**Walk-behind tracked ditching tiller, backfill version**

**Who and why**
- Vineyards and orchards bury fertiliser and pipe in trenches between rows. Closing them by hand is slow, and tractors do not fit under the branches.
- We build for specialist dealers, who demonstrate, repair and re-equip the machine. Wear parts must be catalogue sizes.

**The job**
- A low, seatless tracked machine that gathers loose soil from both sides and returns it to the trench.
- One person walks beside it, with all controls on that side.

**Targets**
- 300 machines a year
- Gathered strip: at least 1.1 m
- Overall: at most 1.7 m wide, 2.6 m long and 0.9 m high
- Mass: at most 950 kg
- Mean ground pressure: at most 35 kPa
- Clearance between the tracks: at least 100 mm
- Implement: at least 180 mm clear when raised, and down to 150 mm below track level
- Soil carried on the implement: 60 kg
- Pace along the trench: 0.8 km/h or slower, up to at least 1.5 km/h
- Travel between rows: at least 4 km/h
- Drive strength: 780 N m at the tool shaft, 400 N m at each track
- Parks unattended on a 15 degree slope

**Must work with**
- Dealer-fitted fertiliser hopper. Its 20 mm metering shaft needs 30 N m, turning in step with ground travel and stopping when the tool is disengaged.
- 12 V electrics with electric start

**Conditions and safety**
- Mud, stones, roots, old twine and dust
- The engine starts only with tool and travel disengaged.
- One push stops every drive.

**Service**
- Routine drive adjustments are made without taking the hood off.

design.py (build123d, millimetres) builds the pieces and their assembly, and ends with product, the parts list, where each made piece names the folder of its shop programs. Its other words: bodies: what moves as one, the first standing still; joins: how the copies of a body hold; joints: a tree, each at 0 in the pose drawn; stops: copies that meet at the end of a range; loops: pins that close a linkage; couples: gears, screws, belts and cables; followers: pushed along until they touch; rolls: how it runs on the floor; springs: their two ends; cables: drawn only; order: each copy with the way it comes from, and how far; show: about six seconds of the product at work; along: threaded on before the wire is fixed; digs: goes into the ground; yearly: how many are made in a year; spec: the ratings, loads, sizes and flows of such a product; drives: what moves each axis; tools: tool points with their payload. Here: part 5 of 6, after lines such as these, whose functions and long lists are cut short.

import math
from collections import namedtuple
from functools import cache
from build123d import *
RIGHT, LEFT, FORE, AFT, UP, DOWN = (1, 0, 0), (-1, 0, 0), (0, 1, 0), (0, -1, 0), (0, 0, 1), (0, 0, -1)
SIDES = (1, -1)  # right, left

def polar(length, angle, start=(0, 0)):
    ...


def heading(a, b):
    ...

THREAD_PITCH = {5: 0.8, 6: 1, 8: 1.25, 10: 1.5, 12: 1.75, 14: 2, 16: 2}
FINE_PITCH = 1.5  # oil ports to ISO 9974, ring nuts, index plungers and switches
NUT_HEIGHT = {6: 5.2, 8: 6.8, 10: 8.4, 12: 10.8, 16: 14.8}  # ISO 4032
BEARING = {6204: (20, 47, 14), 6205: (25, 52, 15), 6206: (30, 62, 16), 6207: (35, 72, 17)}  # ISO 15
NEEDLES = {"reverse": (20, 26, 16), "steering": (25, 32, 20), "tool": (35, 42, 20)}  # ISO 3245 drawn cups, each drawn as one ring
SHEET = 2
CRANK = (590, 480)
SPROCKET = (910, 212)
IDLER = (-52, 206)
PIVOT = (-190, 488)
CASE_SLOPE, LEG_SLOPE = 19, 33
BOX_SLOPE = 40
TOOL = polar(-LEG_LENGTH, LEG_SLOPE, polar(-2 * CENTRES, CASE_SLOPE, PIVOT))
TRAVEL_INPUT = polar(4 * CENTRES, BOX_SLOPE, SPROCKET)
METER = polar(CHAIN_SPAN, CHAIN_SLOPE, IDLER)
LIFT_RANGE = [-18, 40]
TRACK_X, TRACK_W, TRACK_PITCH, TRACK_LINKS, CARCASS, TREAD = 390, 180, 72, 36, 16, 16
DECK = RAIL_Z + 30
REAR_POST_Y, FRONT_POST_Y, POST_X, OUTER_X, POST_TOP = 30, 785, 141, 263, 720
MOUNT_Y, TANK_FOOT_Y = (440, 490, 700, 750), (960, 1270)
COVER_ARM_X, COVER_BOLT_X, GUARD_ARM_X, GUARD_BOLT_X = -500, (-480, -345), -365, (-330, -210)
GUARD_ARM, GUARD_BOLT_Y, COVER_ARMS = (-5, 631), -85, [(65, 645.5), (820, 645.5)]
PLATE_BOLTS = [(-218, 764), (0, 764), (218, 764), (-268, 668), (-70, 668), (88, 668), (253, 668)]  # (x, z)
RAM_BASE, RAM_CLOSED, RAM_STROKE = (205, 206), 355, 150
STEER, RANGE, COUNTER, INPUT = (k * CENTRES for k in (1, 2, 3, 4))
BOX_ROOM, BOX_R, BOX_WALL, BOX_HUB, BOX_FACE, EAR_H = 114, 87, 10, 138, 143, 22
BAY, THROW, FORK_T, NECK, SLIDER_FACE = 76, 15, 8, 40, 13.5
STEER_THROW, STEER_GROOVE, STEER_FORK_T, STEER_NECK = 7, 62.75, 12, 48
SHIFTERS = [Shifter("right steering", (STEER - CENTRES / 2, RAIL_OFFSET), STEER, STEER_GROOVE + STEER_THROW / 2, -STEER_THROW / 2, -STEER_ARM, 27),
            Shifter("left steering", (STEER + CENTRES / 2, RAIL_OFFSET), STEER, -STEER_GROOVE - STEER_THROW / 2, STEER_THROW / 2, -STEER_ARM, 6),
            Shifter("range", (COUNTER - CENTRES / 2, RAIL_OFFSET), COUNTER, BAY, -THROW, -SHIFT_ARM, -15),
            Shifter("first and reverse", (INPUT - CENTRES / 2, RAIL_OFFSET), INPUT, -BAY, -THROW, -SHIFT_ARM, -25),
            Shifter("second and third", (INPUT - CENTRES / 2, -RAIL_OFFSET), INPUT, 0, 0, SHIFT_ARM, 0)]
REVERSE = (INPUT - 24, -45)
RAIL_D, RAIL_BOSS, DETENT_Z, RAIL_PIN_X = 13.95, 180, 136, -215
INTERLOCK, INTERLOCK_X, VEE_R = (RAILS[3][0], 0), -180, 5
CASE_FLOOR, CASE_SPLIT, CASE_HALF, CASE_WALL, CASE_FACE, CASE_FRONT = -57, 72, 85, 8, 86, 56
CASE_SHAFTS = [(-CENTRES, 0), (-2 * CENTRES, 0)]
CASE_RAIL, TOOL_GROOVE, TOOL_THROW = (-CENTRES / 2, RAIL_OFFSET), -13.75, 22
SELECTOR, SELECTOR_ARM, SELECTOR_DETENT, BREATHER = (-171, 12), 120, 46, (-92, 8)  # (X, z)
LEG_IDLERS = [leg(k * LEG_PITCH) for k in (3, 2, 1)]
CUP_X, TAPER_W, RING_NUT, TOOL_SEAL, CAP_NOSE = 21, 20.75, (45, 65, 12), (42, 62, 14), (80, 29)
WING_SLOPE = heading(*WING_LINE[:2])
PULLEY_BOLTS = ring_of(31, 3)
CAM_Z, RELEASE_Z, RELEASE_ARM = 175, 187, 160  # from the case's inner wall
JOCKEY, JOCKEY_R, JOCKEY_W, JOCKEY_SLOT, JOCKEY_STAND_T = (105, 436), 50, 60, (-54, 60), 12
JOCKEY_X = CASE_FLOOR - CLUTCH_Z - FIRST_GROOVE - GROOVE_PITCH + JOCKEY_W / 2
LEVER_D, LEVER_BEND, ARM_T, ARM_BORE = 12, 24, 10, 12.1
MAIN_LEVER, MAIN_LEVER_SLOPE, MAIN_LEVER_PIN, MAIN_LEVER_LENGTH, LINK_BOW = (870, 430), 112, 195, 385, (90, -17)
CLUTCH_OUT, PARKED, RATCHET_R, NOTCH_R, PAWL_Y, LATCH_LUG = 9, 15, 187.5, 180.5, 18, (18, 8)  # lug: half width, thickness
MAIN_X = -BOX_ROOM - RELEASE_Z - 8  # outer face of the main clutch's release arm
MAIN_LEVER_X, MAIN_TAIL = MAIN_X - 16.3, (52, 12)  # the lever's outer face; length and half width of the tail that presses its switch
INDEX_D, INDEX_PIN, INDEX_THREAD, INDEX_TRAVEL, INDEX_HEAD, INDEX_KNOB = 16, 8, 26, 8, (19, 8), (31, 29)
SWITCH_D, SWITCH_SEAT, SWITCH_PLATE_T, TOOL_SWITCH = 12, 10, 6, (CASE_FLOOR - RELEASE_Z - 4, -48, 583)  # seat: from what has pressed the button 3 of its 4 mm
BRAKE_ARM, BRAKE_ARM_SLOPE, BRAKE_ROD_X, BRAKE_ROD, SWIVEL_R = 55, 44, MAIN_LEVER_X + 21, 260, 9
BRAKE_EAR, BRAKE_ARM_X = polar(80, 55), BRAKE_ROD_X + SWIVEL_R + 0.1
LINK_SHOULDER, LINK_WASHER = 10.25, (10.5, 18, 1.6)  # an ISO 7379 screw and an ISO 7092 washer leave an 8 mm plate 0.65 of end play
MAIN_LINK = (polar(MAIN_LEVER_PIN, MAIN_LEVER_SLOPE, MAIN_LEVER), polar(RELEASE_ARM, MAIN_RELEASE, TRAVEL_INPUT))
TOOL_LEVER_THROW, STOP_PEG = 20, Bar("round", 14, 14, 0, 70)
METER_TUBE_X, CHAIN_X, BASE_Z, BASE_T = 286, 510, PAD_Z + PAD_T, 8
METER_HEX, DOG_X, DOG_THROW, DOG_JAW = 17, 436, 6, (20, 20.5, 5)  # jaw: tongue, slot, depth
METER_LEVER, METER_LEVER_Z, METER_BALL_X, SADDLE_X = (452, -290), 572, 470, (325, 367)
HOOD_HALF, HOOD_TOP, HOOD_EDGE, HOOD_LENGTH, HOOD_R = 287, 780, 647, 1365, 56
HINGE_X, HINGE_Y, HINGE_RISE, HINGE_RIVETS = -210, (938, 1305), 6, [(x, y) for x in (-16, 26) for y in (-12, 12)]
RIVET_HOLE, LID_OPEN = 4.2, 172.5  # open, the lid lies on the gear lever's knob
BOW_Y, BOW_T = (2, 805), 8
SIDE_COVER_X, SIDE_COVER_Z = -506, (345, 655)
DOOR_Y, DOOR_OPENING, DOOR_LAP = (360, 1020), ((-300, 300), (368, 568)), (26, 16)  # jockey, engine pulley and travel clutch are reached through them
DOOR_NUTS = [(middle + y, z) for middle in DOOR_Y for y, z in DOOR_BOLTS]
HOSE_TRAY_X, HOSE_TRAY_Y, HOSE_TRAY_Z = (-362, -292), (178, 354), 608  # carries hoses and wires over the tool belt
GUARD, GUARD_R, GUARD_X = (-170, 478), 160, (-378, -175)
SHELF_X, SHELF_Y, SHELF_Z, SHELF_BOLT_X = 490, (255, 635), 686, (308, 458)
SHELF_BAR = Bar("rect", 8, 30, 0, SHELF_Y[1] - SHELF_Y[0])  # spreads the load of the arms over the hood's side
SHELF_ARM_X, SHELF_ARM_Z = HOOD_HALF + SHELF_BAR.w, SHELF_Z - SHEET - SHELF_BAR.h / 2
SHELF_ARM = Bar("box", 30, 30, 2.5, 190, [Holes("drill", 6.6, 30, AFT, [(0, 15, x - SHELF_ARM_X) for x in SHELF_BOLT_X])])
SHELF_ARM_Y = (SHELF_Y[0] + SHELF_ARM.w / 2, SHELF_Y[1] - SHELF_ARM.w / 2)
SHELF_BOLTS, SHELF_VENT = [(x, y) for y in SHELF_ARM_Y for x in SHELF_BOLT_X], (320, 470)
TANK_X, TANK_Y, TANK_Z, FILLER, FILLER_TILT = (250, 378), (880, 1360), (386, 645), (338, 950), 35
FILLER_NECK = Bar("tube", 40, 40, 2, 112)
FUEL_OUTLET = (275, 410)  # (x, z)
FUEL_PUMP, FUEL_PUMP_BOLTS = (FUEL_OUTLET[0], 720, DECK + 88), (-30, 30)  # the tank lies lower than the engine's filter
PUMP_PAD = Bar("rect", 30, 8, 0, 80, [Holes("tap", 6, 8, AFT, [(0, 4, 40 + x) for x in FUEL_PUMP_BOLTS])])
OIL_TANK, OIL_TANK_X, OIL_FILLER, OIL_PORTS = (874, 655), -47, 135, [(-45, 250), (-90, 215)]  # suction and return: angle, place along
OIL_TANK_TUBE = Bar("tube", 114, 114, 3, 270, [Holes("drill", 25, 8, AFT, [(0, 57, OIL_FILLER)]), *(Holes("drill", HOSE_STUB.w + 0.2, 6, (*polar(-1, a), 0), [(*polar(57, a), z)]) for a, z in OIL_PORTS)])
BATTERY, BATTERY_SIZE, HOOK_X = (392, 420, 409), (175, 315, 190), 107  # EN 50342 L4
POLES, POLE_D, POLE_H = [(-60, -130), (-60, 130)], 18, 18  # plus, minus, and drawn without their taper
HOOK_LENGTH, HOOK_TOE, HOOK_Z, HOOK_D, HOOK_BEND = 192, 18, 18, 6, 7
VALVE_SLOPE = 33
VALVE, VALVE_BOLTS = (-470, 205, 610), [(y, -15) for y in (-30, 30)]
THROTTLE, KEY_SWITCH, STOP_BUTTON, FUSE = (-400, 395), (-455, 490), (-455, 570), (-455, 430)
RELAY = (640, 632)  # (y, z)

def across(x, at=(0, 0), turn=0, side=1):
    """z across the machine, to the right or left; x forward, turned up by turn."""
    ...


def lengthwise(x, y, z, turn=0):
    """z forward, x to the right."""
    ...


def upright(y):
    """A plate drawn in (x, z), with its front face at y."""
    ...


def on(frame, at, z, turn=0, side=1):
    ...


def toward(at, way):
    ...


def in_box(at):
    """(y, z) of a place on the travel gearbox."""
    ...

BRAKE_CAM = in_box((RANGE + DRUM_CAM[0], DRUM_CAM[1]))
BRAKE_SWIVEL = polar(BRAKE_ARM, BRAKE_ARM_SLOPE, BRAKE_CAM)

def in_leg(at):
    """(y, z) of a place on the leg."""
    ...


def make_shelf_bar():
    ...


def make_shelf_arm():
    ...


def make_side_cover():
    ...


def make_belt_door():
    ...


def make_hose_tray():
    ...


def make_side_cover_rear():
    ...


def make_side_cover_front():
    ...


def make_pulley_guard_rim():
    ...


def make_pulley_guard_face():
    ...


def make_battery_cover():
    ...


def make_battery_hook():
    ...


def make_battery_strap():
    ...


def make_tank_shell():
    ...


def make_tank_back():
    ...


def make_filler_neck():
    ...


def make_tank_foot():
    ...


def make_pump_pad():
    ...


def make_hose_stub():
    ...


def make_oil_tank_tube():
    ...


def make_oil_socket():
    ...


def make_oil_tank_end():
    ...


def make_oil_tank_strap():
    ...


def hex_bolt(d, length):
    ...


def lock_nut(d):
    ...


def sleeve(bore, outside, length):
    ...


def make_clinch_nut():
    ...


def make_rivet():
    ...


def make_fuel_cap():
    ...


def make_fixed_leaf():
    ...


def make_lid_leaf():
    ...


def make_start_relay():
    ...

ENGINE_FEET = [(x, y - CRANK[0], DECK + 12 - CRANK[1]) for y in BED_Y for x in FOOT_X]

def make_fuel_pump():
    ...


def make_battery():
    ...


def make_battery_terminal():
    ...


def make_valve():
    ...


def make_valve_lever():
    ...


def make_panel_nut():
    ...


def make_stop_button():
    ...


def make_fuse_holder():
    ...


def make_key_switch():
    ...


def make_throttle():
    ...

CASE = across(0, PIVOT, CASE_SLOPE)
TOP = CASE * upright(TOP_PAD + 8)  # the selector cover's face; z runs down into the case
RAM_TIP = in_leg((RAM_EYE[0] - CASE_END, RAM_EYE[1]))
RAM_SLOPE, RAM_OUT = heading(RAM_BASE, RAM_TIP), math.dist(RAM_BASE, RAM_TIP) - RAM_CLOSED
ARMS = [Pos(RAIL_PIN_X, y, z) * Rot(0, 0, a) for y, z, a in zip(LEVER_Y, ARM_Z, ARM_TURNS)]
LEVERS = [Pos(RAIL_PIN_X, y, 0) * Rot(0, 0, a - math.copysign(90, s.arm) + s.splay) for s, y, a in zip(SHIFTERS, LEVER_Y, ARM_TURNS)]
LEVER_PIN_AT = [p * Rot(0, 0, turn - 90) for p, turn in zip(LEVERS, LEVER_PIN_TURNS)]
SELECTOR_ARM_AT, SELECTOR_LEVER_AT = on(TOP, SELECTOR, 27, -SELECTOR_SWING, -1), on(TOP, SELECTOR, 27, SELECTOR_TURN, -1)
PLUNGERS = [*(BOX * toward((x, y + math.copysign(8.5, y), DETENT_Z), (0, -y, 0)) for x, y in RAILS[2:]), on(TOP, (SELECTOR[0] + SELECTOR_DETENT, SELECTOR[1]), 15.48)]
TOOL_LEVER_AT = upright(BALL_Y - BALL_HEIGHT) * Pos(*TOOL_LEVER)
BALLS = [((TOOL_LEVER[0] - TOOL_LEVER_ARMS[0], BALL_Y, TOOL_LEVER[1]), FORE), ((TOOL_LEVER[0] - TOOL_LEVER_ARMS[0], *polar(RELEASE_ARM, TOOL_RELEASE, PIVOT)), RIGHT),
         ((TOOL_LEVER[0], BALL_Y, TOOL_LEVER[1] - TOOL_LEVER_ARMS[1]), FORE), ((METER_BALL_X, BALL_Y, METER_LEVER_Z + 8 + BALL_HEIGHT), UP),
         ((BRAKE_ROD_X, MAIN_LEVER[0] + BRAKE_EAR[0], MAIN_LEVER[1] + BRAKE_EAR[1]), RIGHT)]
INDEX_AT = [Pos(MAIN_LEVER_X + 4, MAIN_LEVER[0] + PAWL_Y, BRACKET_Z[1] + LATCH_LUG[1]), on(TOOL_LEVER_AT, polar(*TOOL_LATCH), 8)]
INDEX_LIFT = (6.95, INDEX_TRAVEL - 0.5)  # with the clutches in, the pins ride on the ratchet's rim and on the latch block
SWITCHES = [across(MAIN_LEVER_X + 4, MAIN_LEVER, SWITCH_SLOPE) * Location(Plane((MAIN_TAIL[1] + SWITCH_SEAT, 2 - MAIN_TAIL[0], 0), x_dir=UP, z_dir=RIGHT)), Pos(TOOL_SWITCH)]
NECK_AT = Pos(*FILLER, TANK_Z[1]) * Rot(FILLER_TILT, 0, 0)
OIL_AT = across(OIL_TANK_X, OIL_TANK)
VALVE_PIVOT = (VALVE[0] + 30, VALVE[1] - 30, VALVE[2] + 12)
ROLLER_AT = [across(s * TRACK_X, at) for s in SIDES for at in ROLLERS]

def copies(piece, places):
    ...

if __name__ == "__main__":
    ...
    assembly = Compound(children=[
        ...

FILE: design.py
        *copies(make_fixed_leaf(), [Pos(HINGE_X, y, HOOD_TOP + HINGE_RISE) for y in HINGE_Y]),  # Fixed leaf
        *copies(make_lid_leaf(), [Pos(HINGE_X, y, HOOD_TOP + HINGE_RISE) for y in HINGE_Y]),  # Lid leaf
        *copies(make_rivet(), [Pos(HINGE_X + x, at + y, HOOD_TOP + (4 if x > 0 else 2)) for x, y in HINGE_RIVETS for at in HINGE_Y]),  # Hinge rivet
        lengthwise(HOOD_HALF + SHELF_BAR.w / 2, SHELF_Y[0], SHELF_ARM_Z) * make_shelf_bar(),  # Shelf bar-1
        *copies(make_shelf_arm(), [across(SHELF_ARM_X, (y, SHELF_ARM_Z)) for y in SHELF_ARM_Y]),  # Shelf arm
        Pos(0, 0, 0) * make_battery_cover(),  # Battery cover-1
        *copies(hex_bolt(6, 40), [Pos(*at, SHELF_Z) for at in SHELF_BOLTS]),  # Shelf bolt
        *copies(lock_nut(6), [toward((*at, SHELF_ARM_Z - SHELF_ARM.h / 2), DOWN) for at in SHELF_BOLTS]),  # Shelf nut
        Pos(0, 0, 0) * make_side_cover(),  # Side cover-1
        upright(SHEET) * make_side_cover_rear(),  # Side cover rear-1
        upright(HOOD_LENGTH) * make_side_cover_front(),  # Side cover front-1
        *copies(hex_bolt(8, 12), [Pos(x, y, SIDE_COVER_Z[1]) for y, _ in COVER_ARMS for x in COVER_BOLT_X]),  # Side cover bolt
        Pos(0, 0, 0) * make_hose_tray(),  # Hose tray-1
        *copies(make_belt_door(), [across(SIDE_COVER_X - SHEET, (y, 0)) for y in DOOR_Y]),  # Belt door
        *copies(make_clinch_nut(), [across(SIDE_COVER_X + SHEET, at) for at in DOOR_NUTS]),  # Door nut
        *copies(hex_bolt(6, 10), [across(SIDE_COVER_X - SHEET, at, side=-1) for at in DOOR_NUTS]),  # Door bolt
        across(0, GUARD) * make_pulley_guard_rim(),  # Pulley guard rim-1
        across(GUARD_X[0], GUARD) * make_pulley_guard_face(),  # Pulley guard face-1
        *copies(hex_bolt(8, 12), [Pos(x, GUARD_BOLT_Y, GUARD[1] + GUARD_R) for x in GUARD_BOLT_X]),  # Guard bolt

        Pos(BATTERY) * make_battery(),  # Battery-1
        *copies(make_battery_terminal(), [on(Pos(BATTERY), at, BATTERY_SIZE[2] - POLE_H) for at in POLES]),  # Pole terminal
        *copies(make_battery_hook(), [Pos(BATTERY) * Rot(0, 0, turn) * Pos(HOOK_X, 0, HOOK_Z + HOOK_LENGTH) * Rot(0, 180, 0) for turn in (0, 180)]),  # Battery hook
        Pos(BATTERY) * Pos(0, 0, BATTERY_SIZE[2]) * make_battery_strap(),  # Battery strap-1
        *copies(lock_nut(6), [Pos(BATTERY) * Pos(s * HOOK_X, 0, BATTERY_SIZE[2] + 4) for s in SIDES]),  # Hook nut
        Pos(0, 0, 0) * make_tank_shell(),  # Tank shell-1
        Pos(0, 0, 0) * make_tank_back(),  # Tank back-1
        NECK_AT * make_filler_neck(),  # Filler neck-1
        NECK_AT * Pos(0, 0, FILLER_NECK.length - 16) * make_fuel_cap(),  # Fuel cap-1
        *copies(make_tank_foot(), [across(OUTER_X - 18, (y, TANK_Z[0] - 5)) for y in TANK_FOOT_Y]),  # Tank foot
        *copies(sleeve(8.4, 16, 1.6), [toward((OUTER_X, y, DECK + 40), DOWN) for y in TANK_FOOT_Y]),  # Tank washer
        *copies(hex_bolt(8, 50), [toward((OUTER_X, y, DECK + 38.4), DOWN) for y in TANK_FOOT_Y]),  # Tank bolt

        Pos(FUEL_PUMP) * across(-PUMP_PAD.length / 2, (0, -PUMP_PAD.h / 2)) * make_pump_pad(),  # Pump pad-1
        Pos(FUEL_PUMP) * make_fuel_pump(),  # Fuel pump-1
        *copies(hex_bolt(6, 10), [Pos(FUEL_PUMP) * Pos(x, 0, 3) for x in FUEL_PUMP_BOLTS]),  # Fuel pump bolt
        *copies(make_hose_stub(), [upright(TANK_Y[0] + 7) * Pos(*FUEL_OUTLET), *(OIL_AT * toward((*polar(50, a), z), (*polar(1, a), 0)) for a, z in OIL_PORTS)]),  # Hose stub
        OIL_AT * make_oil_tank_tube(),  # Oil tank tube-1
        *copies(make_oil_tank_end(), [OIL_AT * Pos(0, 0, z) for z in (OIL_TANK_TUBE.length, -3)]),  # Oil tank end
        OIL_AT * toward((0, 57, OIL_FILLER), FORE) * make_oil_socket(),  # Oil socket-1
        upright(BOW_Y[1] + BOW_T + 4) * make_oil_tank_strap(),  # Oil tank strap-1
        *copies(hex_bolt(8, 12), [lengthwise(x, BOW_Y[1] + BOW_T + 4, z) for x, z in PLATE_BOLTS[4::2]]),  # Oil tank bolt
        Pos(VALVE) * make_valve(),  # Lift valve-1
        across(VALVE_PIVOT[0], VALVE_PIVOT[1:], VALVE_SLOPE) * make_valve_lever(),  # Valve lever-1
        *copies(hex_bolt(8, 16), [across(SIDE_COVER_X, (VALVE[1] + y, VALVE[2] + z), side=-1) for y, z in VALVE_BOLTS]),  # Valve bolt
        Pos(*KEY_SWITCH, SIDE_COVER_Z[1]) * make_key_switch(),  # Key switch-1
        Pos(*STOP_BUTTON, SIDE_COVER_Z[1]) * make_stop_button(),  # Stop button-1
        Pos(*FUSE, SIDE_COVER_Z[1]) * make_fuse_holder(),  # Fuse holder-1
        Pos(*THROTTLE, SIDE_COVER_Z[1]) * make_throttle(),  # Hand throttle-1
        across(SIDE_COVER_X + SHEET, RELAY) * make_start_relay(),  # Start relay-1
        across(SIDE_COVER_X, RELAY, side=-1) * hex_bolt(6, 12),  # Relay bolt-1
        across(SIDE_COVER_X + SHEET + 2, RELAY) * lock_nut(6),  # Relay nut-1
        *copies(make_panel_nut(), [Pos(*at, SIDE_COVER_Z[1] - SHEET - 6) for at in (KEY_SWITCH, STOP_BUTTON, FUSE, THROTTLE)]),  # Panel nut
    ])


# ---- The product
GREEN, CREAM, BLACK, ZINC, BRIGHT = "#1fa03c paint", "#f2f1d2 paint", "#2a2d32 paint", "zinc steel", "steel"
S235, S355, DC01, C45, GEAR_STEEL, IRON = "mild steel S235", "structural steel S355", "steel DC01", "steel C45", "case-hardening steel 16MnCr5", "cast iron"
TEMPERED = "alloy steel 42CrMo4"  # bought quenched and tempered, 30 HRC
MADE = [  # material, finish, and how many of each piece
    (S235, GREEN, {"Main rail": 2, "Cross member": 2, "Ram lug": 2, "Engine bed": 2, "Pedestal": 2, "Pivot pad": 2, "Front outrigger": 1, "Rear outrigger": 1, "Long post": 1, "Post": 3,
                   "Outer rail": 1, "Tray arm": 2, "Cover arm": 2, "Guard arm": 1, "Guard tab": 2, "Hood bow": 2, "Hood tab": 2, "Shelf bar": 1, "Hood rail": 1, "Switch bracket": 1, "Pivot block": 1, "Jockey stand": 1, "Pump pad": 1}),
    (S355, GREEN, {"Stop peg": 1, "Latch block": 1, "Blade strut": 2, "Right wing": 1, "Left wing": 1, "Crossbar": 1, "Wing rib": 4, "Wing stay": 2, "Auger cover": 1, "Auger cover end": 2}),
    (S235, BLACK, {"Side beam": 2, "Beam stub": 4, "Roller channel": 2, "Track guide": 2, "Beam lug": 3, "Battery tray": 1, "Idler slide": 2, "Slide lug": 2, "Hub cap": 1, "Drive hub": 1, "Axle flange": 2,
                   "Lever bracket": 1, "Latch lug": 1, "Switch lug": 1, "Stand web": 2, "Stand foot": 2, "Stand gusset": 2, "Selector cover": 1, "Selector boss": 1, "Auger tube": 2, "Right flight": 2, "Left flight": 2,
                   "Meter base": 1, "Meter saddle": 2, "Meter gusset": 1, "Meter tube": 1, "Meter post": 1, "Meter lever": 1, "Meter pin": 1, "Battery strap": 1, "Filler neck": 1,
                   "Tank foot": 2, "Shelf arm": 2, "Hood stay": 2, "Dirt cup": 2, "Hose stub": 3, "Oil tank tube": 1, "Oil tank end": 2, "Oil socket": 1, "Oil tank strap": 1}),
    (S235, ZINC, {"Bracket spacer": 3, "Interlock guide": 1, "Short anchor spacer": 1, "Long anchor spacer": 1, "Shift arm": 3, "Brake arm": 1, "Jockey": 1,
                  "Main clutch link": 1, "Tool clutch lever": 1, "Tool clutch handle": 1, "Meter coupling": 1, "Battery hook": 2, "Crush sleeve": 6, "Mount sleeve": 8}),
    (S235, BRIGHT, {"Idler spacer": 1, "Range spacer": 1, "Selector arm": 1}),
    (S355, BLACK, {"Axle mount": 2, "Idler axle": 2, "Track sprocket": 2, "Sprocket hub": 2, "Axle tube": 2, "Pivot sleeve": 2, "Auger hub": 2, "Meter hub": 1}),
    (S355, BRIGHT, {"Shift rail": 3, "Selector rail": 1, "Shift fork": 4, "Steering fork": 2}),
    (S355, ZINC, {"Steering lever": 2, "Steering arm": 2, "Main clutch lever": 1}),
    (DC01, GREEN, {"Hood": 1, "Rear plate": 1, "Front plate": 1, "Lid": 1, "Lid pull": 1, "Side cover": 1, "Side cover rear": 1, "Side cover front": 1, "Belt door": 2, "Hose tray": 1}),
    (DC01, CREAM, {"Pulley guard rim": 1, "Pulley guard face": 1, "Chain guard rim": 1, "Chain guard face": 1, "Battery cover": 1}),
    (S235, CREAM, {"Chain guard strap": 1}),
    (DC01, BLACK, {"Tank shell": 1, "Tank back": 1}),
    (C45, BRIGHT, {"Roller axle": 8, "Layshaft": 1, "Range shaft": 1, "Travel input shaft": 1, "Clutch spacer": 2}),
    (C45, ZINC, {"Meter shaft": 1, "Meter dog": 1, "Ram pin": 2, "Lever bush": 1, "Main lever bush": 1, "Jockey axle": 1, "Roller spacer": 16, "Brake swivel": 1}),
    (C45, BLACK, {"Input nose": 2, "Trunnion": 1, "Brake cap": 2, "Seal cap": 2}),
    (TEMPERED, BRIGHT, {"Half axle": 2, "Tool shaft": 1, "Tool layshaft": 1, "Steering rail": 2}),
    (TEMPERED, ZINC, {"Control lever": 1, "Range lever": 1, "Gear lever": 1, "Selector lever": 1, "Interlock pin": 1}),
    (GEAR_STEEL, BRIGHT, {"Drive wheel": 2, "Tool wheel": 1, "Centre wheel": 1, "Steering pinion": 2, "Centre pinion": 1, "Change wheel 34": 2, "Change wheel 43": 2, "Change wheel 51": 2, "Range gear": 1,
                          "First gear": 1, "Second gear": 1, "Ring gear": 2, "Reverse gear": 1, "Tool pinion": 1, "Leg pinion": 1, "Transfer gear": 1, "Leg gear": 3, "Output gear": 1,
                          "Steering shaft": 1, "Brake cone": 2, "Reverse stud": 1, "Tool input shaft": 1}),
    ("phosphor bronze", "bronze", {"Brake cup": 2}),
    (IRON, BLACK, {"Right travel case": 1, "Left travel case": 1, "Upper gearcase": 1, "Gearcase cover": 1, "Right leg half": 1, "Left leg half": 1, "Engine pulley": 1, "Roller": 8, "Idler": 2}),
    ("wear steel 450 HB", "#8a7866 paint", {"Centre share": 1}),
    ("spring steel", "blackened steel", {"Steering spring": 2, "Dog spring": 1, "Brake spring": 1}),
    (S235, BLACK, {"Fulcrum plate": 1, "Fulcrum lug": 2})]


def thread(male, d, start, end, pitch=None):
    return {"male": male, "d": d, "pitch": pitch or THREAD_PITCH[d], "from": start, "to": end}


def unit(name, material, finish, grams, *threads, **more):
    return {"bought": name, "material": material, "finish": finish, "grams": grams, **({"threads": list(threads)} if threads else {}), **more}


def stud(d, length, pitch=None):
    return thread(True, d, (0, 0, 0), (0, 0, -length), pitch)


DIESEL = "diesel engine, horizontal single cylinder, water cooled, 26 kW at 2200 rpm, with 12 V starter, alternator, regulator and fuel solenoid"
CLUTCH = "walking-tractor clutch pulley, dry disc, 3 B grooves, 240 mm, 250 N m"
RELEASE = "ball-ramp clutch release with thrust bearing, bore 64"
RAM = "welded farm cylinder, hydraulic, double acting, bore 50, rod 30, stroke 150, side ports, 180 bar"
PUMP = "hydraulic gear pump 4 cm3, 160 bar, tang drive"
SPOOL_VALVE = "hand spool valve 4/3, 40 l/min, open centre, spring centred, relief 140 bar"
BALL_JOINT = "angle ball joint, ball 13, M8, with an 8 mm stud"
PLUNGER = "spring detent screw M12 with 8 mm ball, 22 long, 30 to 55 N, with a thread lock patch"
HINGE = "cranked flap hinge 76 x 44"
DRUM_BRAKE = "enclosed cam drum brake 80 x 25, keyed bore 20, long cam shaft 12, 60 N m"
INDEX_PLUNGER = "index plunger M16x1.5, pin 8, travel 8, no rest position"
START_SWITCH = "sealed plunger switch M12 x 1.5, 1 NO, 12 V 5 A, travel 4"
BOUGHT = {  # how many, and what
    "Track guide bolt": (4, "ISO4017 M10x25"), "Track guide nut": (4, "ISO7040 M10"), "Shelf nut": (4, "ISO7040 M6"),
    "Roller bolt": (16, "ISO4017 M12x25"), "Tension bolt": (2, "ISO4017 M16x150"), "Tension nut": (3, "ISO4032 M16"), "Slide screw": (2, "ISO4017 M10x20"), "Hub bolt": (6, "ISO4017 M6x20"),
    "End bolt": (11, "ISO4017 M10x20"), "Case bolt": (9, "ISO4762 M10x40"), "Dowel": (4, "ISO2338 8x20"), "Flange bolt": (8, "ISO4017 M10x25"), "Mount bolt": (8, "ISO4017 M12x90"),
    "Mount nut": (8, "ISO7040 M12"), "Brake cap bolt": (6, "ISO4017 M8x25"), "Rail pin": (4, "ISO2338 6x24"), "Bracket bolt": (3, "ISO4017 M10x120"), "Fulcrum bolt": (2, "ISO4017 M10x25"),
    "Pump bolt": (2, "ISO4017 M8x25"), "Short anchor bolt": (1, "ISO4017 M10x70"), "Anchor nut": (1, "ISO7040 M10"), "Long anchor bolt": (1, "ISO4017 M10x140"), "Lever nut": (1, "ISO7040 M10"),
    "Engine washer": (4, "ISO7089 M14"), "Engine bolt": (4, "ISO4017 M14x35"), "Pulley bolt": (3, "ISO4017 M12x40"), "Cover bolt": (10, "ISO4017 M8x25"), "Stand bolt": (4, "ISO4017 M12x25"),
    "Selector bolt": (4, "ISO4017 M8x20"), "Leg screw": (6, "ISO4762 M10x35"), "Leg bolt": (5, "ISO4017 M12x30"), "Seal cap bolt": (6, "ISO4017 M8x20"), "Share bolt": (2, "ISO4017 M8x30"),
    "Auger bolt": (2, "ISO4017 M10x70"), "Auger nut": (2, "ISO7040 M10"), "Strut bolt": (2, "ISO4017 M12x120"), "Strut nut": (2, "ISO7040 M12"), "Wing bolt": (6, "ISO4017 M10x60"),
    "Wing nut": (6, "ISO7040 M10"), "Auger cover bolt": (6, "ISO4017 M8x20"), "Auger cover nut": (6, "ISO7040 M8"), "Base bolt": (2, "ISO4017 M10x20"), "Coupling bolt": (1, "ISO4017 M8x50"), "Coupling nut": (1, "ISO7040 M8"), "Meter bolt": (1, "ISO4017 M8x16"), "Strap bolt": (2, "ISO4017 M8x25"),
    "Strap nut": (2, "ISO7040 M8"), "Plate bolt": (4, "ISO4017 M8x12"), "Hood bolt": (8, "ISO4017 M8x12"), "Hinge rivet": (8, "RIVET 4x4"), "Shelf bolt": (4, "ISO4017 M6x40"),
    "Side cover bolt": (4, "ISO4017 M8x12"), "Guard bolt": (2, "ISO4017 M8x12"), "Hook nut": (2, "ISO7040 M6"), "Tank washer": (2, "ISO7089 M8"), "Tank bolt": (2, "ISO4017 M8x50"),
    "Oil tank bolt": (2, "ISO4017 M8x12"), "Valve bolt": (2, "ISO4017 M8x16"), "Clutch rod": (1, "ROD M8x95"), "Meter rod": (1, "ROD M8x540"), "Rod lock nut": (5, "ISO4032 M8"),
    "Jack screw": (1, "ISO4017 M16x90"), "Jockey bolt": (1, "ISO4017 M16x40"), "Jockey washer": (1, "ISO7089 M16"), "Main lever bolt": (1, "ISO4017 M10x100"), "Tool lever bolt": (1, "ISO4017 M10x90"),
    "Lever washer": (2, "ISO7089 M10"), "Guide bolt": (2, "ISO4017 M8x20"), "Door nut": (8, "CLINCH M6"), "Door bolt": (8, "ISO4017 M6x10"), "Fuel pump bolt": (2, "ISO4017 M6x10"),
    "Trunnion screw": (6, "ISO4762 M8x20"), "Stay bolt": (6, "ISO4017 M10x16"), "Hood rail bolt": (3, "ISO4017 M8x25"), "Steering rail pin": (2, "ISO2338 8x26"), "Brake screw": (2, "ISO4762 M8x20"),
    "Brake rod": (1, f"ROD M8x{BRAKE_ROD}"), "Brake rod washer": (2, "ISO7089 M8"), "Brake rod nut": (2, "ISO7040 M8"), "Relay bolt": (1, "ISO4017 M6x12"), "Relay nut": (1, "ISO7040 M6"),
    **{f"Gearbox bearing {ring}": (5, "BEARING 6205") for ring in ("inner", "outer")},
    # no splash reaches the ends of the noses, so these bearings carry their own grease
    **{f"Nose bearing {ring}": (2, unit("ball bearing 6205-2RS, 25 x 52 x 15", "bearing steel 100Cr6", BRIGHT, grams)) for ring, grams in (("inner", 39), ("outer", 91))},
    **{f"{place} bearing {ring}": (count, unit("ball bearing {}-2RS C4, {} x {} x {}".format(number, *BEARING[number]), "bearing steel 100Cr6", BRIGHT, round(share * grams)))
       for ring, share in (("inner", 0.3), ("outer", 0.7)) for place, count, number, grams in (
           ("Roller", 16, 6205, 130), ("Idler", 2, 6205, 130), ("Idler root", 2, 6206, 200), ("Jockey", 2, 6205, 130), ("Meter", 2, 6204, 110), ("Axle", 4, 6207, 290))},
    # a stalled auger puts 18 kN on each of these (static rating 27 kN); they have the sizes of a 6205 and are drawn as one
    **{f"{place} bearing {ring}": (count, unit("cylindrical roller bearing NJ 205 E, 25 x 52 x 15", "bearing steel 100Cr6", BRIGHT, grams))
       for ring, grams in (("inner", 42), ("outer", 98)) for place, count in (("Case", 5), ("Leg", 6))},
    "Tool bearing inner": (2, unit("taper roller bearing 30209, 45 x 85 x 20.75", "bearing steel 100Cr6", BRIGHT, 322)),
    "Tool bearing outer": (2, unit("taper roller bearing 30209, 45 x 85 x 20.75", "bearing steel 100Cr6", BRIGHT, 158)),
    "Axle seal": (2, unit("rotary shaft seal 50 x 72 x 8, type AS, nbr", "rubber NBR", "black rubber", 36)),
    "Nose seal": (2, unit("rotary shaft seal 32 x 52 x 7, type AS, nbr", "rubber NBR", "black rubber", 19)),
    "Roller seal": (16, unit("triple-lip mud seal 32 x 52 x 7, nbr", "rubber NBR", "black rubber", 21)),
    "Idler seal": (2, unit("triple-lip mud seal 40 x 62 x 7, nbr", "rubber NBR", "black rubber", 27)),
    "Tool seal": (2, unit("combi seal for soil 42 x 62 x 14, nbr oil lip with a polyurethane dirt ring", "rubber NBR", "black rubber", 55)),
    "Ring nut": (2, unit("self-locking slotted ring nut GUK M45 x 1.5", "steel", ZINC, 135, thread(False, RING_NUT[0], (0, 0, 0), (0, 0, RING_NUT[2]), FINE_PITCH))),
    "Rail seal": (3, unit("lip seal 14 x 24 x 7, nbr", "rubber NBR", "black rubber", 5)),
    "Steering rail seal": (2, unit("lip seal 16 x 24 x 7, nbr", "rubber NBR", "black rubber", 4)),
    "Drum seal": (1, unit("rotary shaft seal 20 x 35 x 7, type AS, nbr", "rubber NBR", "black rubber", 10)),
    "Selector seal": (1, unit("lip seal 12 x 22 x 7, nbr", "rubber NBR", "black rubber", 4)),
    **{f"{place.title()} needle bearing": (count, unit("drawn cup needle bearing HK{0}{2}, {0} x {1} x {2}".format(*NEEDLES[place]), "bearing steel 100Cr6", BRIGHT, grams))
       for place, count, grams in (("reverse", 1, 19), ("steering", 2, 33), ("tool", 1, 44))},
    "End washer": (11, unit("large washer DIN 440 M10, 11 x 34 x 3", "steel", ZINC, 19)),
    "Slide nut": (2, unit("hexagon weld nut M10, plain", "mild steel", BLACK, 10, thread(False, 10, (0, 0, 0), (0, 0, NUT_HEIGHT[10])))),
    "Meter washer": (1, unit("large washer ISO 7093 M8, 8.4 x 24 x 2", "steel", ZINC, 6)),
    "Shaft circlip": (1, unit("shaft circlip DIN 471 30 x 1.5, groove 28.6 x 1.6", "spring steel", "blackened steel", 3, flexible=True)),
    "Cup circlip": (2, unit("shaft circlip DIN 471 40 x 1.75, groove 37.5 x 1.85", "spring steel", "blackened steel", 6, flexible=True)),
    "Bore circlip": (2, unit("bore circlip DIN 472 52 x 2, groove 55 x 2.15", "spring steel", "blackened steel", 8, flexible=True)),
    "Clutch key": (2, unit("parallel key DIN 6885 A 8 x 7 x 45", "steel C45", BRIGHT, 19)),
    "Drum key": (1, unit("parallel key DIN 6885 A 6 x 6 x 22", "steel C45", BRIGHT, 6)),
    "Diamond pin": (4, unit("diamond locating pin 8 x 20, shank m6, relieved head f7", "hardened steel", BRIGHT, 6)),
    "Lever pin": (11, unit("spring pin ISO 8752 4 x 28", "spring steel", "blackened steel", 2)),
    "Arm pin": (5, unit("spring pin ISO 8752 4 x 28", "spring steel", "blackened steel", 2)),
    "Swivel pin": (1, unit("spring pin ISO 8752 4 x 28", "spring steel", "blackened steel", 2)),
    "Steering arm pin": (2, unit("spring pin ISO 8752 5 x 32", "spring steel", "blackened steel", 3)),
    "Link screw": (3, unit("shoulder screw 10 x 10, M8", "steel", ZINC, 19, thread(True, 8, (0, 0, -LINK_SHOULDER), (0, 0, -LINK_SHOULDER - 8)))),
    "Link washer": (3, unit("small washer ISO 7092 M10, 10.5 x 18 x 1.6", "steel", ZINC, 2)),
    "Link standoff": (1, unit("hexagon standoff M8 x 70, male and female", "steel", ZINC, 78, stud(8, 8), thread(False, 8, (0, 0, 70), (0, 0, 56)))),
    "Ball stud": (5, unit(BALL_JOINT, "steel", ZINC, 15, stud(8, 8))),
    "Ball socket": (5, unit(BALL_JOINT, "steel", ZINC, 35, thread(False, 8, (30, 0, 0), (13, 0, 0)))),
    "Detent plunger": (4, unit(PLUNGER, "mild steel", ZINC, 15, stud(12, 22))),
    "Detent ball": (4, unit(PLUNGER, "hardened steel", BRIGHT, 2)),
    "Index body": (2, unit(INDEX_PLUNGER, "zinc steel", ZINC, 35, stud(INDEX_D, INDEX_THREAD, FINE_PITCH))),
    "Index pin": (2, unit(INDEX_PLUNGER, "steel pin, blackened, with a pa6 knob", "black plastic", 35)),
    "Brake housing": (1, unit(DRUM_BRAKE, "aluminium", "aluminium", 620)),
    "Brake drum": (1, unit(DRUM_BRAKE, "cast iron", BRIGHT, 580)),
    "Brake cam": (1, unit(DRUM_BRAKE, "steel", ZINC, 110)),
    "Start switch": (2, unit(START_SWITCH, "brass", ZINC, 40, stud(SWITCH_D, 8, FINE_PITCH))),
    "Switch button": (2, unit(START_SWITCH, "steel", BRIGHT, 3)),
    "Start relay": (1, unit("vehicle relay ISO 7588, 12 V 40 A, 1 NO, with mounting tab", "PA6", "black plastic", 35)),
    "Oil plug": (5, unit("screw plug DIN 910 M16 x 1.5 with sealing ring", "steel", ZINC, 42, stud(16, 12, FINE_PITCH))),
    "Drain plug": (1, unit("hexagon socket sealing plug DIN 906 M12 x 1.5", "steel", ZINC, 8, stud(12, 10, FINE_PITCH))),
    "Breather": (3, unit("filler breather plug M16 x 1.5", "steel", ZINC, 90, stud(16, 8, FINE_PITCH))),
    "Grease nipple": (2, unit("grease nipple DIN 71412 M6", "steel", ZINC, 3, stud(6, 6))),
    "Black knob": (2, unit("ball knob DIN 319 L32, with steel tolerance ring for a 12 mm rod, black", "PA6", "black plastic", 19)),
    "Red knob": (2, unit("ball knob DIN 319 L32, with steel tolerance ring for a 12 mm rod, red", "PA6", "#b5352f plastic", 19)),
    "Round grip": (1, unit("push-on grip for 16 mm rod", "rubber", "black rubber", 22)),
    "Steering grip": (2, unit("push-on grip for 16 mm rod", "rubber", "black rubber", 22)),
    "Flat grip": (1, unit("push-on grip for 26 x 8 flat bar", "rubber", "black rubber", 25)),
    "Track": (2, unit(f"rubber track {TRACK_W} x {TRACK_PITCH} x {TRACK_LINKS}, steel cords and cores", "rubber", "black rubber", 19000)),
    "Travel belt": (1, unit("banded V-belt 3HBX, cogged, inside length 1825", "rubber", "black rubber", 1300)),
    "Tool belt": (1, unit("banded V-belt 3HBX, cogged, inside length 2150", "rubber", "black rubber", 1500)),
    "Chain": (1, unit("roller chain 08B-1, simplex, 82 pitches", "steel", "grey steel", 730)),
    "Chain sprocket": (2, unit("plate sprocket 08B-1, 25 teeth, 7.2 wide, weldable steel, bored out to 34.3 and drilled 3 x 15", "steel", BLACK, 340)),
    "Clutch pulley": (2, unit(CLUTCH, "cast iron", BLACK, 12000)),
    "Clutch hub": (2, unit(CLUTCH, "steel", BRIGHT, 1300)),
    "Release cam": (2, unit(RELEASE, "steel", BLACK, 400)),
    "Release arm": (2, unit(RELEASE, "steel", BLACK, 1200, thread(False, 8, (RELEASE_ARM, 0, 0), (RELEASE_ARM, 0, 8)))),
    "Engine": (1, unit(DIESEL, "cast iron", "#23272b paint", 135000, *(thread(False, 14, (x, y, z), (x, y, z + 28)) for x, y, z in ENGINE_FEET))),
    "Flywheel": (1, unit(DIESEL, "cast iron", "#8c2a24 paint", 55000, *(thread(False, 12, (x, y, 0), (x, y, 26)) for x, y in PULLEY_BOLTS))),
    "Silencer": (1, unit(DIESEL, "steel", "#4a4c52 paint", 2500)),
    "Intake elbow": (1, unit(DIESEL, "aluminium", "aluminium", 500)),
    "Air cleaner": (1, unit(DIESEL, "steel", BLACK, 2200)),
    "Water cap": (1, unit(DIESEL, "steel", ZINC, 200)),
    "Starter": (1, unit(DIESEL, "steel", BLACK, 5000)),
    "Fuel solenoid": (1, unit(DIESEL, "steel", ZINC, 400)),
    "Regulator": (1, unit(DIESEL, "aluminium", "aluminium", 200)),
    "Ram barrel": (1, unit(RAM, "steel", BLACK, 3500)),
    "Ram rod": (1, unit(RAM, "steel, hard chromed", "chrome", 2440)),
    "Pump": (1, unit(PUMP, "aluminium", "aluminium", 1100)),
    "Pump shaft": (1, unit(PUMP, "steel", BRIGHT, 200)),
    "Lift valve": (1, unit(SPOOL_VALVE, "cast iron", BLACK, 2500, *(thread(False, 8, (SIDE_COVER_X + SHEET - VALVE[0], y, z), (SIDE_COVER_X + SHEET - VALVE[0] + 18, y, z)) for y, z in VALVE_BOLTS))),
    "Valve lever": (1, unit(SPOOL_VALVE, "steel", ZINC, 200)),
    "Fixed leaf": (2, unit(HINGE, "steel", GREEN, 45)),
    "Lid leaf": (2, unit(HINGE, "steel", GREEN, 35)),
    "Fuel cap": (1, unit("vented push-on fuel cap with a ribbed nbr liner, for a 40 mm neck", "PA6", "#30353d plastic", 50)),
    "Fuel pump": (1, unit("diesel lift pump 12 V 1.5 A, 0.3 bar, with check valve", "steel", ZINC, 450)),
    "Battery": (1, unit("lead-acid starter battery 12 V 80 Ah, L4", "PP", "#33363a plastic", 20000)),
    "Pole terminal": (2, unit("pole terminal clamp DIN 72331, 35 mm2", "brass", "brass", 70)),
    "Key switch": (1, unit("ignition key switch 22 mm, off, run, start, 12 V 30 A", "zinc", "chrome", 70, stud(22, 14, 1.5))),
    "Stop button": (1, unit("emergency stop button 22 mm, 40 mm head, twist release, 1 NC, 10 A", "PA6", "red plastic", 45, stud(22, 14, 1.5))),
    "Fuse holder": (1, unit("panel fuse holder 22 mm with 25 A fuse", "PA6", "black plastic", 25, stud(22, 14, 1.5))),
    "Hand throttle": (1, unit("twist-lock hand throttle, 22 mm panel mount", "steel", ZINC, 180, stud(22, 14, 1.5))),
    "Panel nut": (4, unit("panel nut M22 x 1.5", "steel", ZINC, 10, thread(False, 22, (0, 0, 0), (0, 0, 6), 1.5)))}
COUNT = {**{name: count for _, _, group in MADE for name, count in group.items()}, **{name: row[0] for name, row in BOUGHT.items()}}


def each(text):
    """Copy names from "Roller, Idler-2, Dowel-1-2": all copies of a piece, or the numbered ones."""
    items = [item.strip().split("-") for item in (text.split(",") if isinstance(text, str) else text)]
    return [name if name[0] == "@" else f"{name}-{k}" for name, *numbers in items for k in numbers or range(1, COUNT.get(name, 1) + 1)]


def join(kind, first, second):
    """Pairs the copies off in order; the shorter list's copies each take an even share."""
    a, b = each(first), each(second)
    most = max(len(a), len(b))
    return [[a[k * len(a) // most], b[k * len(b) // most], kind] for k in range(most)]


def put(text, way=None, travel=100):
    return {"put": each(text), **({"from": list(way), "travel": travel} if way else {})}


def led(text, *path):
    """The moves that take it from its place to the outside."""
    return {"put": each(text), "path": [list(move) for move in path]}


def group(name, *steps):
    return {"group": name, "steps": list(steps)}


def wound(text):
    # tracks and belts are endless and are laid on slack, and the chain is closed by its link
    return {"put": each(text), "in_place": "wound"}


def rings(place, *numbers):
    tail = "".join(f"-{k}" for k in numbers)
    return f"{place} bearing inner{tail}, {place} bearing outer{tail}"


def way_of(place, way=UP):
    return list((Location((0, 0, 0), place.orientation) * Pos(way)).position)


def sloped(angle):
    return (0, *polar(1, angle))


def lever_steps(k):
    """A hand lever goes down through the bracket and its arm, and is pinned."""
    way = FORE if k == 5 else AFT
    return [put(HAND_LEVERS[k - 1], UP, 400), put(f"Lever pin-{2 * k - 1}-{2 * k}", way_of(LEVER_PIN_AT[k - 1], -Vector(way)), 24),
            put(ARM_PINS[k - 1], way_of(ARMS[k - 1], way), 33), put(KNOBS[k - 1], way_of(LEVERS[k - 1], UP if k > 2 else RIGHT))]


def joint(name, kind, parent, at, axis=RIGHT, span=None, **more):
    return {"name": name, "type": kind, "on": parent, "moves": name, "at": list(at), "axis": list(axis), **({"range": sorted(span)} if span else {}), **more}


def freed(shifter):
    """The interlock holds second and third until first and reverse stand in neutral."""
    return {"after": {f"{SHIFTERS[3].name} rail": -SHIFTERS[3].set}} if shifter is SHIFTERS[4] else {}


def geared(follows, drive, wheel, pinion, ratio):
    return {"follows": follows, "drive": drive, "ratio": ratio, "between": [wheel, pinion]}


def belted(follows, drive, wheel, pulley, belt):
    return {"follows": follows, "drive": drive, "between": [wheel, pulley], "belt": belt}


def cable(d, finish, *points):
    """points: (place, direction), or (place, direction, body) off the frame."""
    return {"d": d, "finish": finish, "through": [[body[0] if body else "frame", list(at), list(way)] for at, way, *body in points]}


def over_belt(y, d, way=RIGHT):
    """A cable's two points on the hose tray."""
    return [((x, y, HOSE_TRAY_Z + d / 2 + 1), way) for x in HOSE_TRAY_X[::way[0]]]


HANDS = [(1, "right", RIGHT, LEFT), (2, "left", LEFT, RIGHT)]  # copy number, name, outward, inward
STROKES = [(0, STEER_THROW), (-STEER_THROW, 0), *((-THROW - s.set, THROW - s.set) for s in SHIFTERS[2:])]
SLIDING = [*((f"Steering pinion-{k}, Brake cone-{k}", "steering shaft") for k in (1, 2)), ("Range gear, Ring gear-1", "countershaft"), ("First gear", "travel input"), ("Second gear, Ring gear-2", "travel input")]
HAND_LEVERS, KNOBS = each("Steering lever, Range lever, Control lever, Gear lever"), each("Steering grip, Black knob, Red knob-1")
FORK_RAILS, FORKS, RAIL_PINS = each("Steering rail, Shift rail, Selector rail"), each("Steering fork, Shift fork"), each("Steering rail pin, Rail pin")
LEVER_ARMS, ARM_PINS = each("Steering arm, Shift arm, Selector arm, Brake arm"), each("Steering arm pin, Arm pin")
FORK_WAYS = [sloped(BOX_SLOPE + heading((s.shaft, 0), s.rail)) for s in SHIFTERS]
CASE_UP, CASE_AFT, WING_OUT = sloped(CASE_SLOPE + 90), sloped(CASE_SLOPE + 180), sloped(WING_SLOPE - 90)
ENGINE_RPM = 2200

product = {
    "name": "Tracked orchard ditcher with backfill augers",
    "yearly": 300,
    "pieces": {**{name: {"folder": name.lower().replace(" ", "_"), "material": material, "finish": finish} for material, finish, names in MADE for name in names},
               **{name: {"bought": what} if isinstance(what, str) else what for name, (_, what) in BOUGHT.items()}},
    "bodies": {
        "frame": each("Main rail"),
        "crankshaft": each("Flywheel, Engine pulley, Pulley bolt"),
        "travel input": each("Travel input shaft, Clutch pulley-1, Clutch hub-1, Clutch key-1, Clutch spacer-1, End washer-7, End bolt-7, Nose bearing inner-1, Gearbox bearing inner-5, Pump shaft"),
        "reverse idler": each("Reverse gear, Reverse needle bearing"),
        "countershaft": each("Layshaft, Change wheel 34-2, Change wheel 51-2, Change wheel 43, Shaft circlip, Gearbox bearing inner-3-4"),
        "range shaft": each("Range shaft, Range spacer, Centre pinion, Change wheel 34-1, Change wheel 51-1, Gearbox bearing inner-1-2, Drum key, Brake drum"),
        "steering shaft": each("Steering shaft, Centre wheel"),
        **{f"{s.name} gear": each(SLIDING[k][0]) for k, s in enumerate(SHIFTERS)},
        **{f"{s.name} rail": pieces for s, *pieces in zip(SHIFTERS, FORK_RAILS, FORKS, RAIL_PINS)},
        **{f"{s.name} lever": each(f"{HAND_LEVERS[k - 1]}, {KNOBS[k - 1]}, {LEVER_ARMS[k - 1]}, {ARM_PINS[k - 1]}, Lever pin-{2 * k - 1}-{2 * k}") for k, s in enumerate(SHIFTERS, 1)},
        **{f"detent {k}": [ball] for k, ball in enumerate(each("Detent ball"), 1)},
        **{f"{hand} track": each(f"Half axle-{k}, Drive wheel-{k}, Sprocket hub-{k}, Track sprocket-{k}, Axle bearing inner-{2 * k - 1}-{2 * k}, End washer-{k + 2}-{k + 4}, End bolt-{k + 2}-{k + 4}") for k, hand, _, _ in HANDS},
        "right idler": each("Idler-1, Idler bearing outer-1, Idler root bearing outer-1, Idler seal-1, Drive hub, Chain sprocket-1, Hub bolt-1-2-3"),
        "left idler": each("Idler-2, Idler bearing outer-2, Idler root bearing outer-2, Idler seal-2, Hub cap, Hub bolt-4-5-6"),
        **{f"roller {k}": each(f"Roller-{k}, Roller bearing outer-{2 * k - 1}-{2 * k}, Roller seal-{2 * k - 1}-{2 * k}") for k in range(1, 9)},
        "jockey": each("Jockey, Jockey bearing outer"),
        "interlock": each("Interlock pin"),
        "lift": each("Upper gearcase, Gearcase cover, Cover bolt, Dowel-2-3-4, Diamond pin-2-3-4, Trunnion, Trunnion screw, Input nose-2, Tool needle bearing, Nose bearing outer-2, Bore circlip-2, Nose seal-2, Case bearing outer, Selector cover, "
                     "Selector boss, Selector seal, Selector bolt, Drain plug, Breather-1, Oil plug-3, Detent plunger-4, Ram pin-2, End washer-10, End bolt-10, Right leg half, Left leg half, Leg screw, Leg bolt, Leg bearing outer, Tool bearing outer, "
                     "Seal cap, Tool seal, Seal cap bolt, Centre share, Share bolt, Crossbar, Blade strut, Wing rib, Wing stay, Stay bolt, Strut bolt, Strut nut, Right wing, Left wing, Wing bolt, Crush sleeve, Wing nut, Auger cover, Auger cover end, Auger cover bolt, Auger cover nut"),
        "ram": each("Ram barrel"),
        "ram rod": each("Ram rod"),
        "tool input": each("Tool input shaft, Clutch pulley-2, Clutch hub-2, Clutch key-2, Clutch spacer-2, End washer-8, End bolt-8, Nose bearing inner-2, Case bearing inner-5"),
        "tool pinion": each("Tool pinion"),
        "selector rail": each("Selector rail, Shift fork-4, Rail pin-4"),
        "selector lever": each("Selector lever, Selector arm, Arm pin-4, Lever pin-11, Red knob-2"),
        "tool layshaft": each("Tool layshaft, Tool wheel, Leg pinion, Case bearing inner-1-2"),
        "transfer gear": each("Transfer gear, Case bearing inner-3-4"),
        **{f"leg gear {k}": each(f"Leg gear-{k}, Leg bearing inner-{2 * k - 1}-{2 * k}") for k in (1, 2, 3)},
        "augers": each("Tool shaft, Output gear, Tool bearing inner, Ring nut, Auger hub, Dirt cup, Auger tube, Right flight, Left flight, Auger bolt, Auger nut"),
        "meter sprocket": each("Meter hub, Chain sprocket-2"),
        "meter shaft": each("Meter shaft, Meter bearing inner, Meter coupling, Coupling bolt, Coupling nut, Meter washer, Meter bolt"),
        "meter dog": each("Meter dog"),
        "meter lever": each("Meter lever, Meter pin, Ball stud-4"),
        "meter rod": each("Meter rod, Ball socket-3-4, Rod lock nut-3-4"),
        "tool clutch": each("Tool clutch lever, Tool clutch handle, Round grip, Ball stud-1-3, Index body-2"),
        "clutch rod": each("Clutch rod, Ball socket-1-2, Rod lock nut-1-2"),
        "tool release": each("Release arm-2, Link standoff, Ball stud-2"),
        "main clutch": each("Main clutch lever, Flat grip, Link screw-1, Link washer-1, Ball stud-5"),
        "brake rod": each("Brake rod, Ball socket-5, Rod lock nut-5, Brake rod nut, Brake rod washer, Brake swivel, Swivel pin"),
        "brake cam": each("Brake cam, Brake arm, Arm pin-5"),
        **{f"{lever} {name}": [f"{piece}-{k}"] for k, lever in enumerate(("main", "tool"), 1) for name, piece in (("latch", "Index pin"), ("switch", "Switch button"))},
        "main link": each("Main clutch link"),
        "main release": each("Release arm-1, Link screw-2, Link washer-2"),
        "valve lever": each("Valve lever"),
        "lid": each("Lid, Lid pull, Lid leaf, Hinge rivet-5-6-7-8")},
    "joins": [
        # MIG fillet welds
        *(j for pair in [("Cross member-1", "Main rail, Side beam, Ram lug"), ("Cross member-2", "Main rail, Side beam"), ("Side beam", "Beam stub"), ("Side beam, Front outrigger", "Beam lug"),
                         ("Side beam", "Roller channel"), ("Side beam", "Slide nut"), ("Roller channel", "Beam stub"), ("Engine bed-1", "Main rail"), ("Engine bed-2", "Main rail"), ("Main rail", "Pedestal"),
                         ("Pedestal", "Pivot pad"), ("Front outrigger", "Main rail, Post-2-3, Outer rail"), ("Rear outrigger", "Main rail-1, Post-1"), ("Outer rail", "Post-1, Tray arm"),
                         ("Battery tray", "Tray arm"), ("Long post", "Main rail-2, Cover arm-1, Guard arm, Stop peg, Hood bow-1"), ("Post-1", "Hood bow-1"), ("Post-3", "Cover arm-2"), ("Hood bow-2", "Post-2-3, Hood tab"),
                         ("Idler slide", "Slide lug"), ("Idler slide", "Idler axle"), ("Sprocket hub", "Track sprocket"), ("Axle tube", "Axle flange"), ("Axle tube", "Axle mount"),
                         ("Range gear, Second gear", "Ring gear"), (FORK_RAILS, FORKS), ("Stand web", "Stand foot"), ("Stand web", "Pivot sleeve"),
                         ("Stand web", "Stand gusset"), ("Stand foot", "Stand gusset"), ("Lid", "Lid pull"),
                         ("Selector cover", "Selector boss"), ("Auger tube", "Auger hub"), ("Auger hub", "Dirt cup"), ("Auger tube", "Right flight, Left flight"), ("Right flight-1, Left flight-1", "Right flight-2, Left flight-2"),
                         ("Crossbar", "Blade strut, Wing rib"), ("Wing stay", "Wing rib"), ("Auger cover", "Auger cover end"), ("Meter base", "Meter saddle, Meter gusset, Meter post"), ("Meter tube", "Meter saddle"), ("Meter lever", "Meter pin"),
                         ("Drive hub, Meter hub", "Chain sprocket"), ("Chain guard rim", "Chain guard face, Chain guard strap"), ("Pulley guard rim", "Pulley guard face"),
                         ("Tool clutch lever", "Tool clutch handle"), ("Hood", "Front plate, Shelf bar"), ("Shelf bar", "Shelf arm"), ("Side cover", "Side cover rear, Side cover front"),
                         ("Tank shell", "Tank back, Filler neck, Tank foot, Hood stay"), ("Tank back", "Hose stub-1"), ("Oil tank tube", "Oil tank end, Oil socket, Hose stub-2-3"),
                         ("Oil tank strap", "Oil tank end"), ("Pivot block", "Long post, Hood bow-1"), ("Jockey stand", "Main rail-2"), ("Pump pad", "Outer rail"),
                         ("Hose tray", "Side cover"), ("Lever bracket", "Latch lug, Switch lug"), ("Fulcrum plate", "Fulcrum lug"), ("Guard arm", "Latch block, Switch bracket, Guard tab")] for j in join("weld", *pair)),
        # Dowels, spring pins, bushes, seals and clinch nuts are sold oversize and drawn as fitted
        *(j for pair in [("Jockey axle", "Jockey bearing inner"), ("Jockey", "Jockey bearing outer"), ("Selector boss", "Selector seal"), ("Side cover", "Door nut"),
                         (LEVER_ARMS, ARM_PINS), ([*HAND_LEVERS, "Selector lever", "Brake cam"], ARM_PINS), ("Brake swivel", "Swivel pin"), ("Range shaft", "Drum key"), ("Steering pinion", "Brake cone"),
                         ("Roller axle", "Roller bearing inner"), ("Roller", "Roller bearing outer"), ("Idler axle", "Idler bearing inner"), ("Idler", "Idler bearing outer"),
                         ("Roller", "Roller seal"), ("Idler", "Idler seal"), ("Idler axle", "Idler root bearing inner"), ("Idler", "Idler root bearing outer"),
                         ("Half axle", "Axle bearing inner"), ("Axle tube", "Axle bearing outer"), ("Axle tube", "Axle seal"), ("Range shaft, Layshaft", "Gearbox bearing inner-1-2-3-4"),
                         ("Travel input shaft", "Gearbox bearing inner-5, Nose bearing inner-1, Clutch key-1"), ("Right travel case", "Gearbox bearing outer-1-3-5"),
                         ("Left travel case", "Gearbox bearing outer-2-4, Input nose-1, Reverse stud, Steering rail seal, Rail seal, Drum seal, Dowel-1, Diamond pin-1"), ("Steering shaft", "Centre wheel"),
                         ("Brake cap", "Steering needle bearing"), ("Reverse gear", "Reverse needle bearing"),
                         ("Input nose", "Nose bearing outer"), ("Input nose", "Nose seal"), ("Input nose-2", "Tool needle bearing"), (FORK_RAILS, RAIL_PINS), (HAND_LEVERS, "Lever pin-1-2-3-4-5-6-7-8-9-10"),
                         (HAND_LEVERS, KNOBS), ("Selector lever", "Lever pin-11, Red knob-2"), ("Tool input shaft", "Case bearing inner-5, Nose bearing inner-2, Clutch key-2"),
                         ("Tool layshaft, Transfer gear", "Case bearing inner-1-2-3-4"), ("Upper gearcase", "Case bearing outer-2-4, Input nose-2, Dowel-2-4, Diamond pin-2-4"),
                         ("Gearcase cover", "Case bearing outer-1-3"), ("Trunnion", "Case bearing outer-5"), ("Leg gear", "Leg bearing inner"), ("Right leg half", "Leg bearing outer-1-3-5"),
                         ("Left leg half", "Leg bearing outer-2-4-6, Dowel-3, Diamond pin-3"), ("Tool shaft", "Tool bearing inner"), ("Right leg half, Left leg half", "Tool bearing outer"), ("Seal cap", "Tool seal"),
                         ("Meter shaft", "Meter bearing inner"), ("Meter tube", "Meter bearing outer"), ("Tool clutch handle", "Round grip"),
                         ("Main clutch lever", "Flat grip"), ("Filler neck", "Fuel cap")] for j in join("press", *pair)),
        *join("clamp", "Pole terminal", "Battery")],
    "joints": [
        joint("lift", "hinge", "frame", (0, *PIVOT), span=LIFT_RANGE),
        joint("augers", "hinge", "lift", (0, *TOOL)),
        *(joint(f"{hand} track", "hinge", "frame", (out[0] * TRACK_X, *SPROCKET)) for _, hand, out, _ in HANDS),
        joint("crankshaft", "hinge", "frame", (0, *CRANK)),
        *(joint(name, "hinge", "frame", (0, *in_box((x, 0)))) for name, x in (("travel input", INPUT), ("countershaft", COUNTER), ("range shaft", RANGE), ("steering shaft", STEER))),
        joint("jockey", "hinge", "frame", (JOCKEY_X - JOCKEY_W / 2, *JOCKEY)),
        joint("reverse idler", "hinge", "frame", (10 - BOX_ROOM, *in_box(REVERSE))),
        *(joint(f"{hand} idler", "hinge", "frame", (out[0] * TRACK_X, *IDLER)) for _, hand, out, _ in HANDS),
        *(joint(f"roller {k}", "hinge", "frame", p.position) for k, p in enumerate(ROLLER_AT, 1)),
        *(joint(f"{s.name} rail", "slide", "frame", (0, *in_box(s.rail)), span=stroke, **freed(s)) for s, stroke in zip(SHIFTERS, STROKES)),
        *(joint(f"{s.name} gear", "slide", shaft, (s.groove + s.set, *in_box((s.shaft, 0))), span=stroke, **freed(s)) for s, stroke, (_, shaft) in zip(SHIFTERS, STROKES, SLIDING)),
        *(joint(f"{s.name} lever", "hinge", "frame", p.position, UP, **freed(s)) for s, p in zip(SHIFTERS, ARMS)),
        joint("interlock", "slide", "frame", (INTERLOCK_X, *in_box(INTERLOCK)), sloped(BOX_SLOPE + 90), (0, 2.3)),
        *(joint(f"detent {k}", "slide", "lift" if k == 4 else "frame", p.position, way_of(p, DOWN), (0, 2.5)) for k, p in enumerate(PLUNGERS, 1)),
        joint("ram", "hinge", "frame", (0, *RAM_BASE)),
        joint("ram rod", "slide", "ram", (0, *RAM_TIP), sloped(RAM_SLOPE), (-RAM_OUT, RAM_STROKE - RAM_OUT)),
        joint("tool input", "hinge", "lift", (0, *PIVOT)),
        joint("selector rail", "slide", "lift", on(CASE, CASE_RAIL, 0).position, span=(0, TOOL_THROW)),
        joint("tool pinion", "slide", "tool input", (TOOL_GROOVE, *PIVOT), span=(0, TOOL_THROW)),
        joint("selector lever", "hinge", "lift", SELECTOR_LEVER_AT.position, CASE_UP),
        *(joint(name, "hinge", "lift", on(CASE, at, 0).position) for name, at in zip(("tool layshaft", "transfer gear"), CASE_SHAFTS)),
        *(joint(f"leg gear {k}", "hinge", "lift", (0, *in_leg(at))) for k, at in enumerate(LEG_IDLERS, 1)),
        joint("meter shaft", "hinge", "frame", (METER_TUBE_X, *METER)),
        joint("meter sprocket", "hinge", "frame", (CHAIN_X, *METER)),
        joint("meter dog", "slide", "meter shaft", (DOG_X, *METER), span=(-DOG_THROW, 0)),

        # either clutch lever latches itself when it is pulled out, and stays so until its plunger is drawn
        joint("tool clutch", "hinge", "frame", TOOL_LEVER_AT.position, FORE, (0, TOOL_LEVER_THROW), holds_by=["Index pin-2", "Latch block-1"]),
        joint("clutch rod", "ball", "tool clutch", BALLS[0][0], FORE),
        joint("tool release", "hinge", "frame", (CASE_FLOOR - RELEASE_Z, *PIVOT)),
        joint("meter rod", "ball", "tool clutch", BALLS[2][0], FORE),
        joint("meter lever", "hinge", "frame", (*METER_LEVER, METER_LEVER_Z), UP),
        joint("main clutch", "hinge", "frame", (MAIN_LEVER_X, *MAIN_LEVER), span=(0, PARKED), holds_by=["Index pin-1", "Main clutch lever-1"]),
        joint("main link", "hinge", "main clutch", (MAIN_X, *MAIN_LINK[0])),
        joint("main release", "hinge", "frame", (MAIN_X, *TRAVEL_INPUT)),
        joint("brake rod", "ball", "main clutch", BALLS[4][0]),
        joint("brake cam", "hinge", "frame", (BRAKE_ARM_X, *BRAKE_CAM)),
        *(joint(f"{lever} latch", "slide", parent, p.position, way_of(p), (-lift, INDEX_TRAVEL - lift))
          for lever, parent, p, lift in zip(("main", "tool"), ("frame", "tool clutch"), INDEX_AT, INDEX_LIFT)),
        *(joint(f"{lever} switch", "slide", "frame", p.position, way_of(p), (0, 4)) for lever, p in zip(("main", "tool"), SWITCHES)),
        joint("valve lever", "hinge", "frame", VALVE_PIVOT, span=(-10, 10), holds_by=["Lift valve-1", "Valve lever-1"]),  # it keeps only neutral, by the spool's centring spring
        joint("lid", "hinge", "frame", (HINGE_X, HINGE_Y[0], HOOD_TOP + HINGE_RISE), AFT, (0, LID_OPEN), holds_by="hand")],
    "loops": [
        {"between": ["ram rod", "lift"], "at": [0, *RAM_TIP], "axis": RIGHT},
        *({"between": [f"{s.name} rail", f"{s.name} gear"], "at": [s.groove + s.set, *in_box((s.shaft, 0))], "axis": RIGHT, "type": "slot", "along": way} for s, way in zip(SHIFTERS, FORK_WAYS)),
        *({"between": [f"{s.name} lever", f"{s.name} rail"], "at": [RAIL_PIN_X + s.set, in_box(s.rail)[0], p.position.Z + ARM_T / 2], "axis": UP, "type": "slot", "along": way_of(p, RIGHT)} for s, p in zip(SHIFTERS, ARMS)),
        {"between": ["selector rail", "tool pinion"], "at": [TOOL_GROOVE, *PIVOT], "axis": RIGHT, "type": "slot", "along": sloped(CASE_SLOPE + heading((0, 0), CASE_RAIL))},
        {"between": ["selector lever", "selector rail"], "at": on(TOP, (CASE_RAIL[0], SELECTOR[1] - TOOL_THROW / 2), 22).position, "axis": CASE_UP, "type": "slot", "along": way_of(SELECTOR_ARM_AT, RIGHT)},
        {"between": ["clutch rod", "tool release"], "at": BALLS[1][0], "axis": RIGHT, "type": "ball"},
        {"between": ["meter rod", "meter lever"], "at": BALLS[3][0], "axis": UP, "type": "ball"},
        {"between": ["main link", "main release"], "at": [MAIN_X, *MAIN_LINK[1]], "axis": RIGHT},
        {"between": ["brake rod", "brake cam"], "at": [BRAKE_ARM_X, *BRAKE_SWIVEL], "axis": RIGHT}],
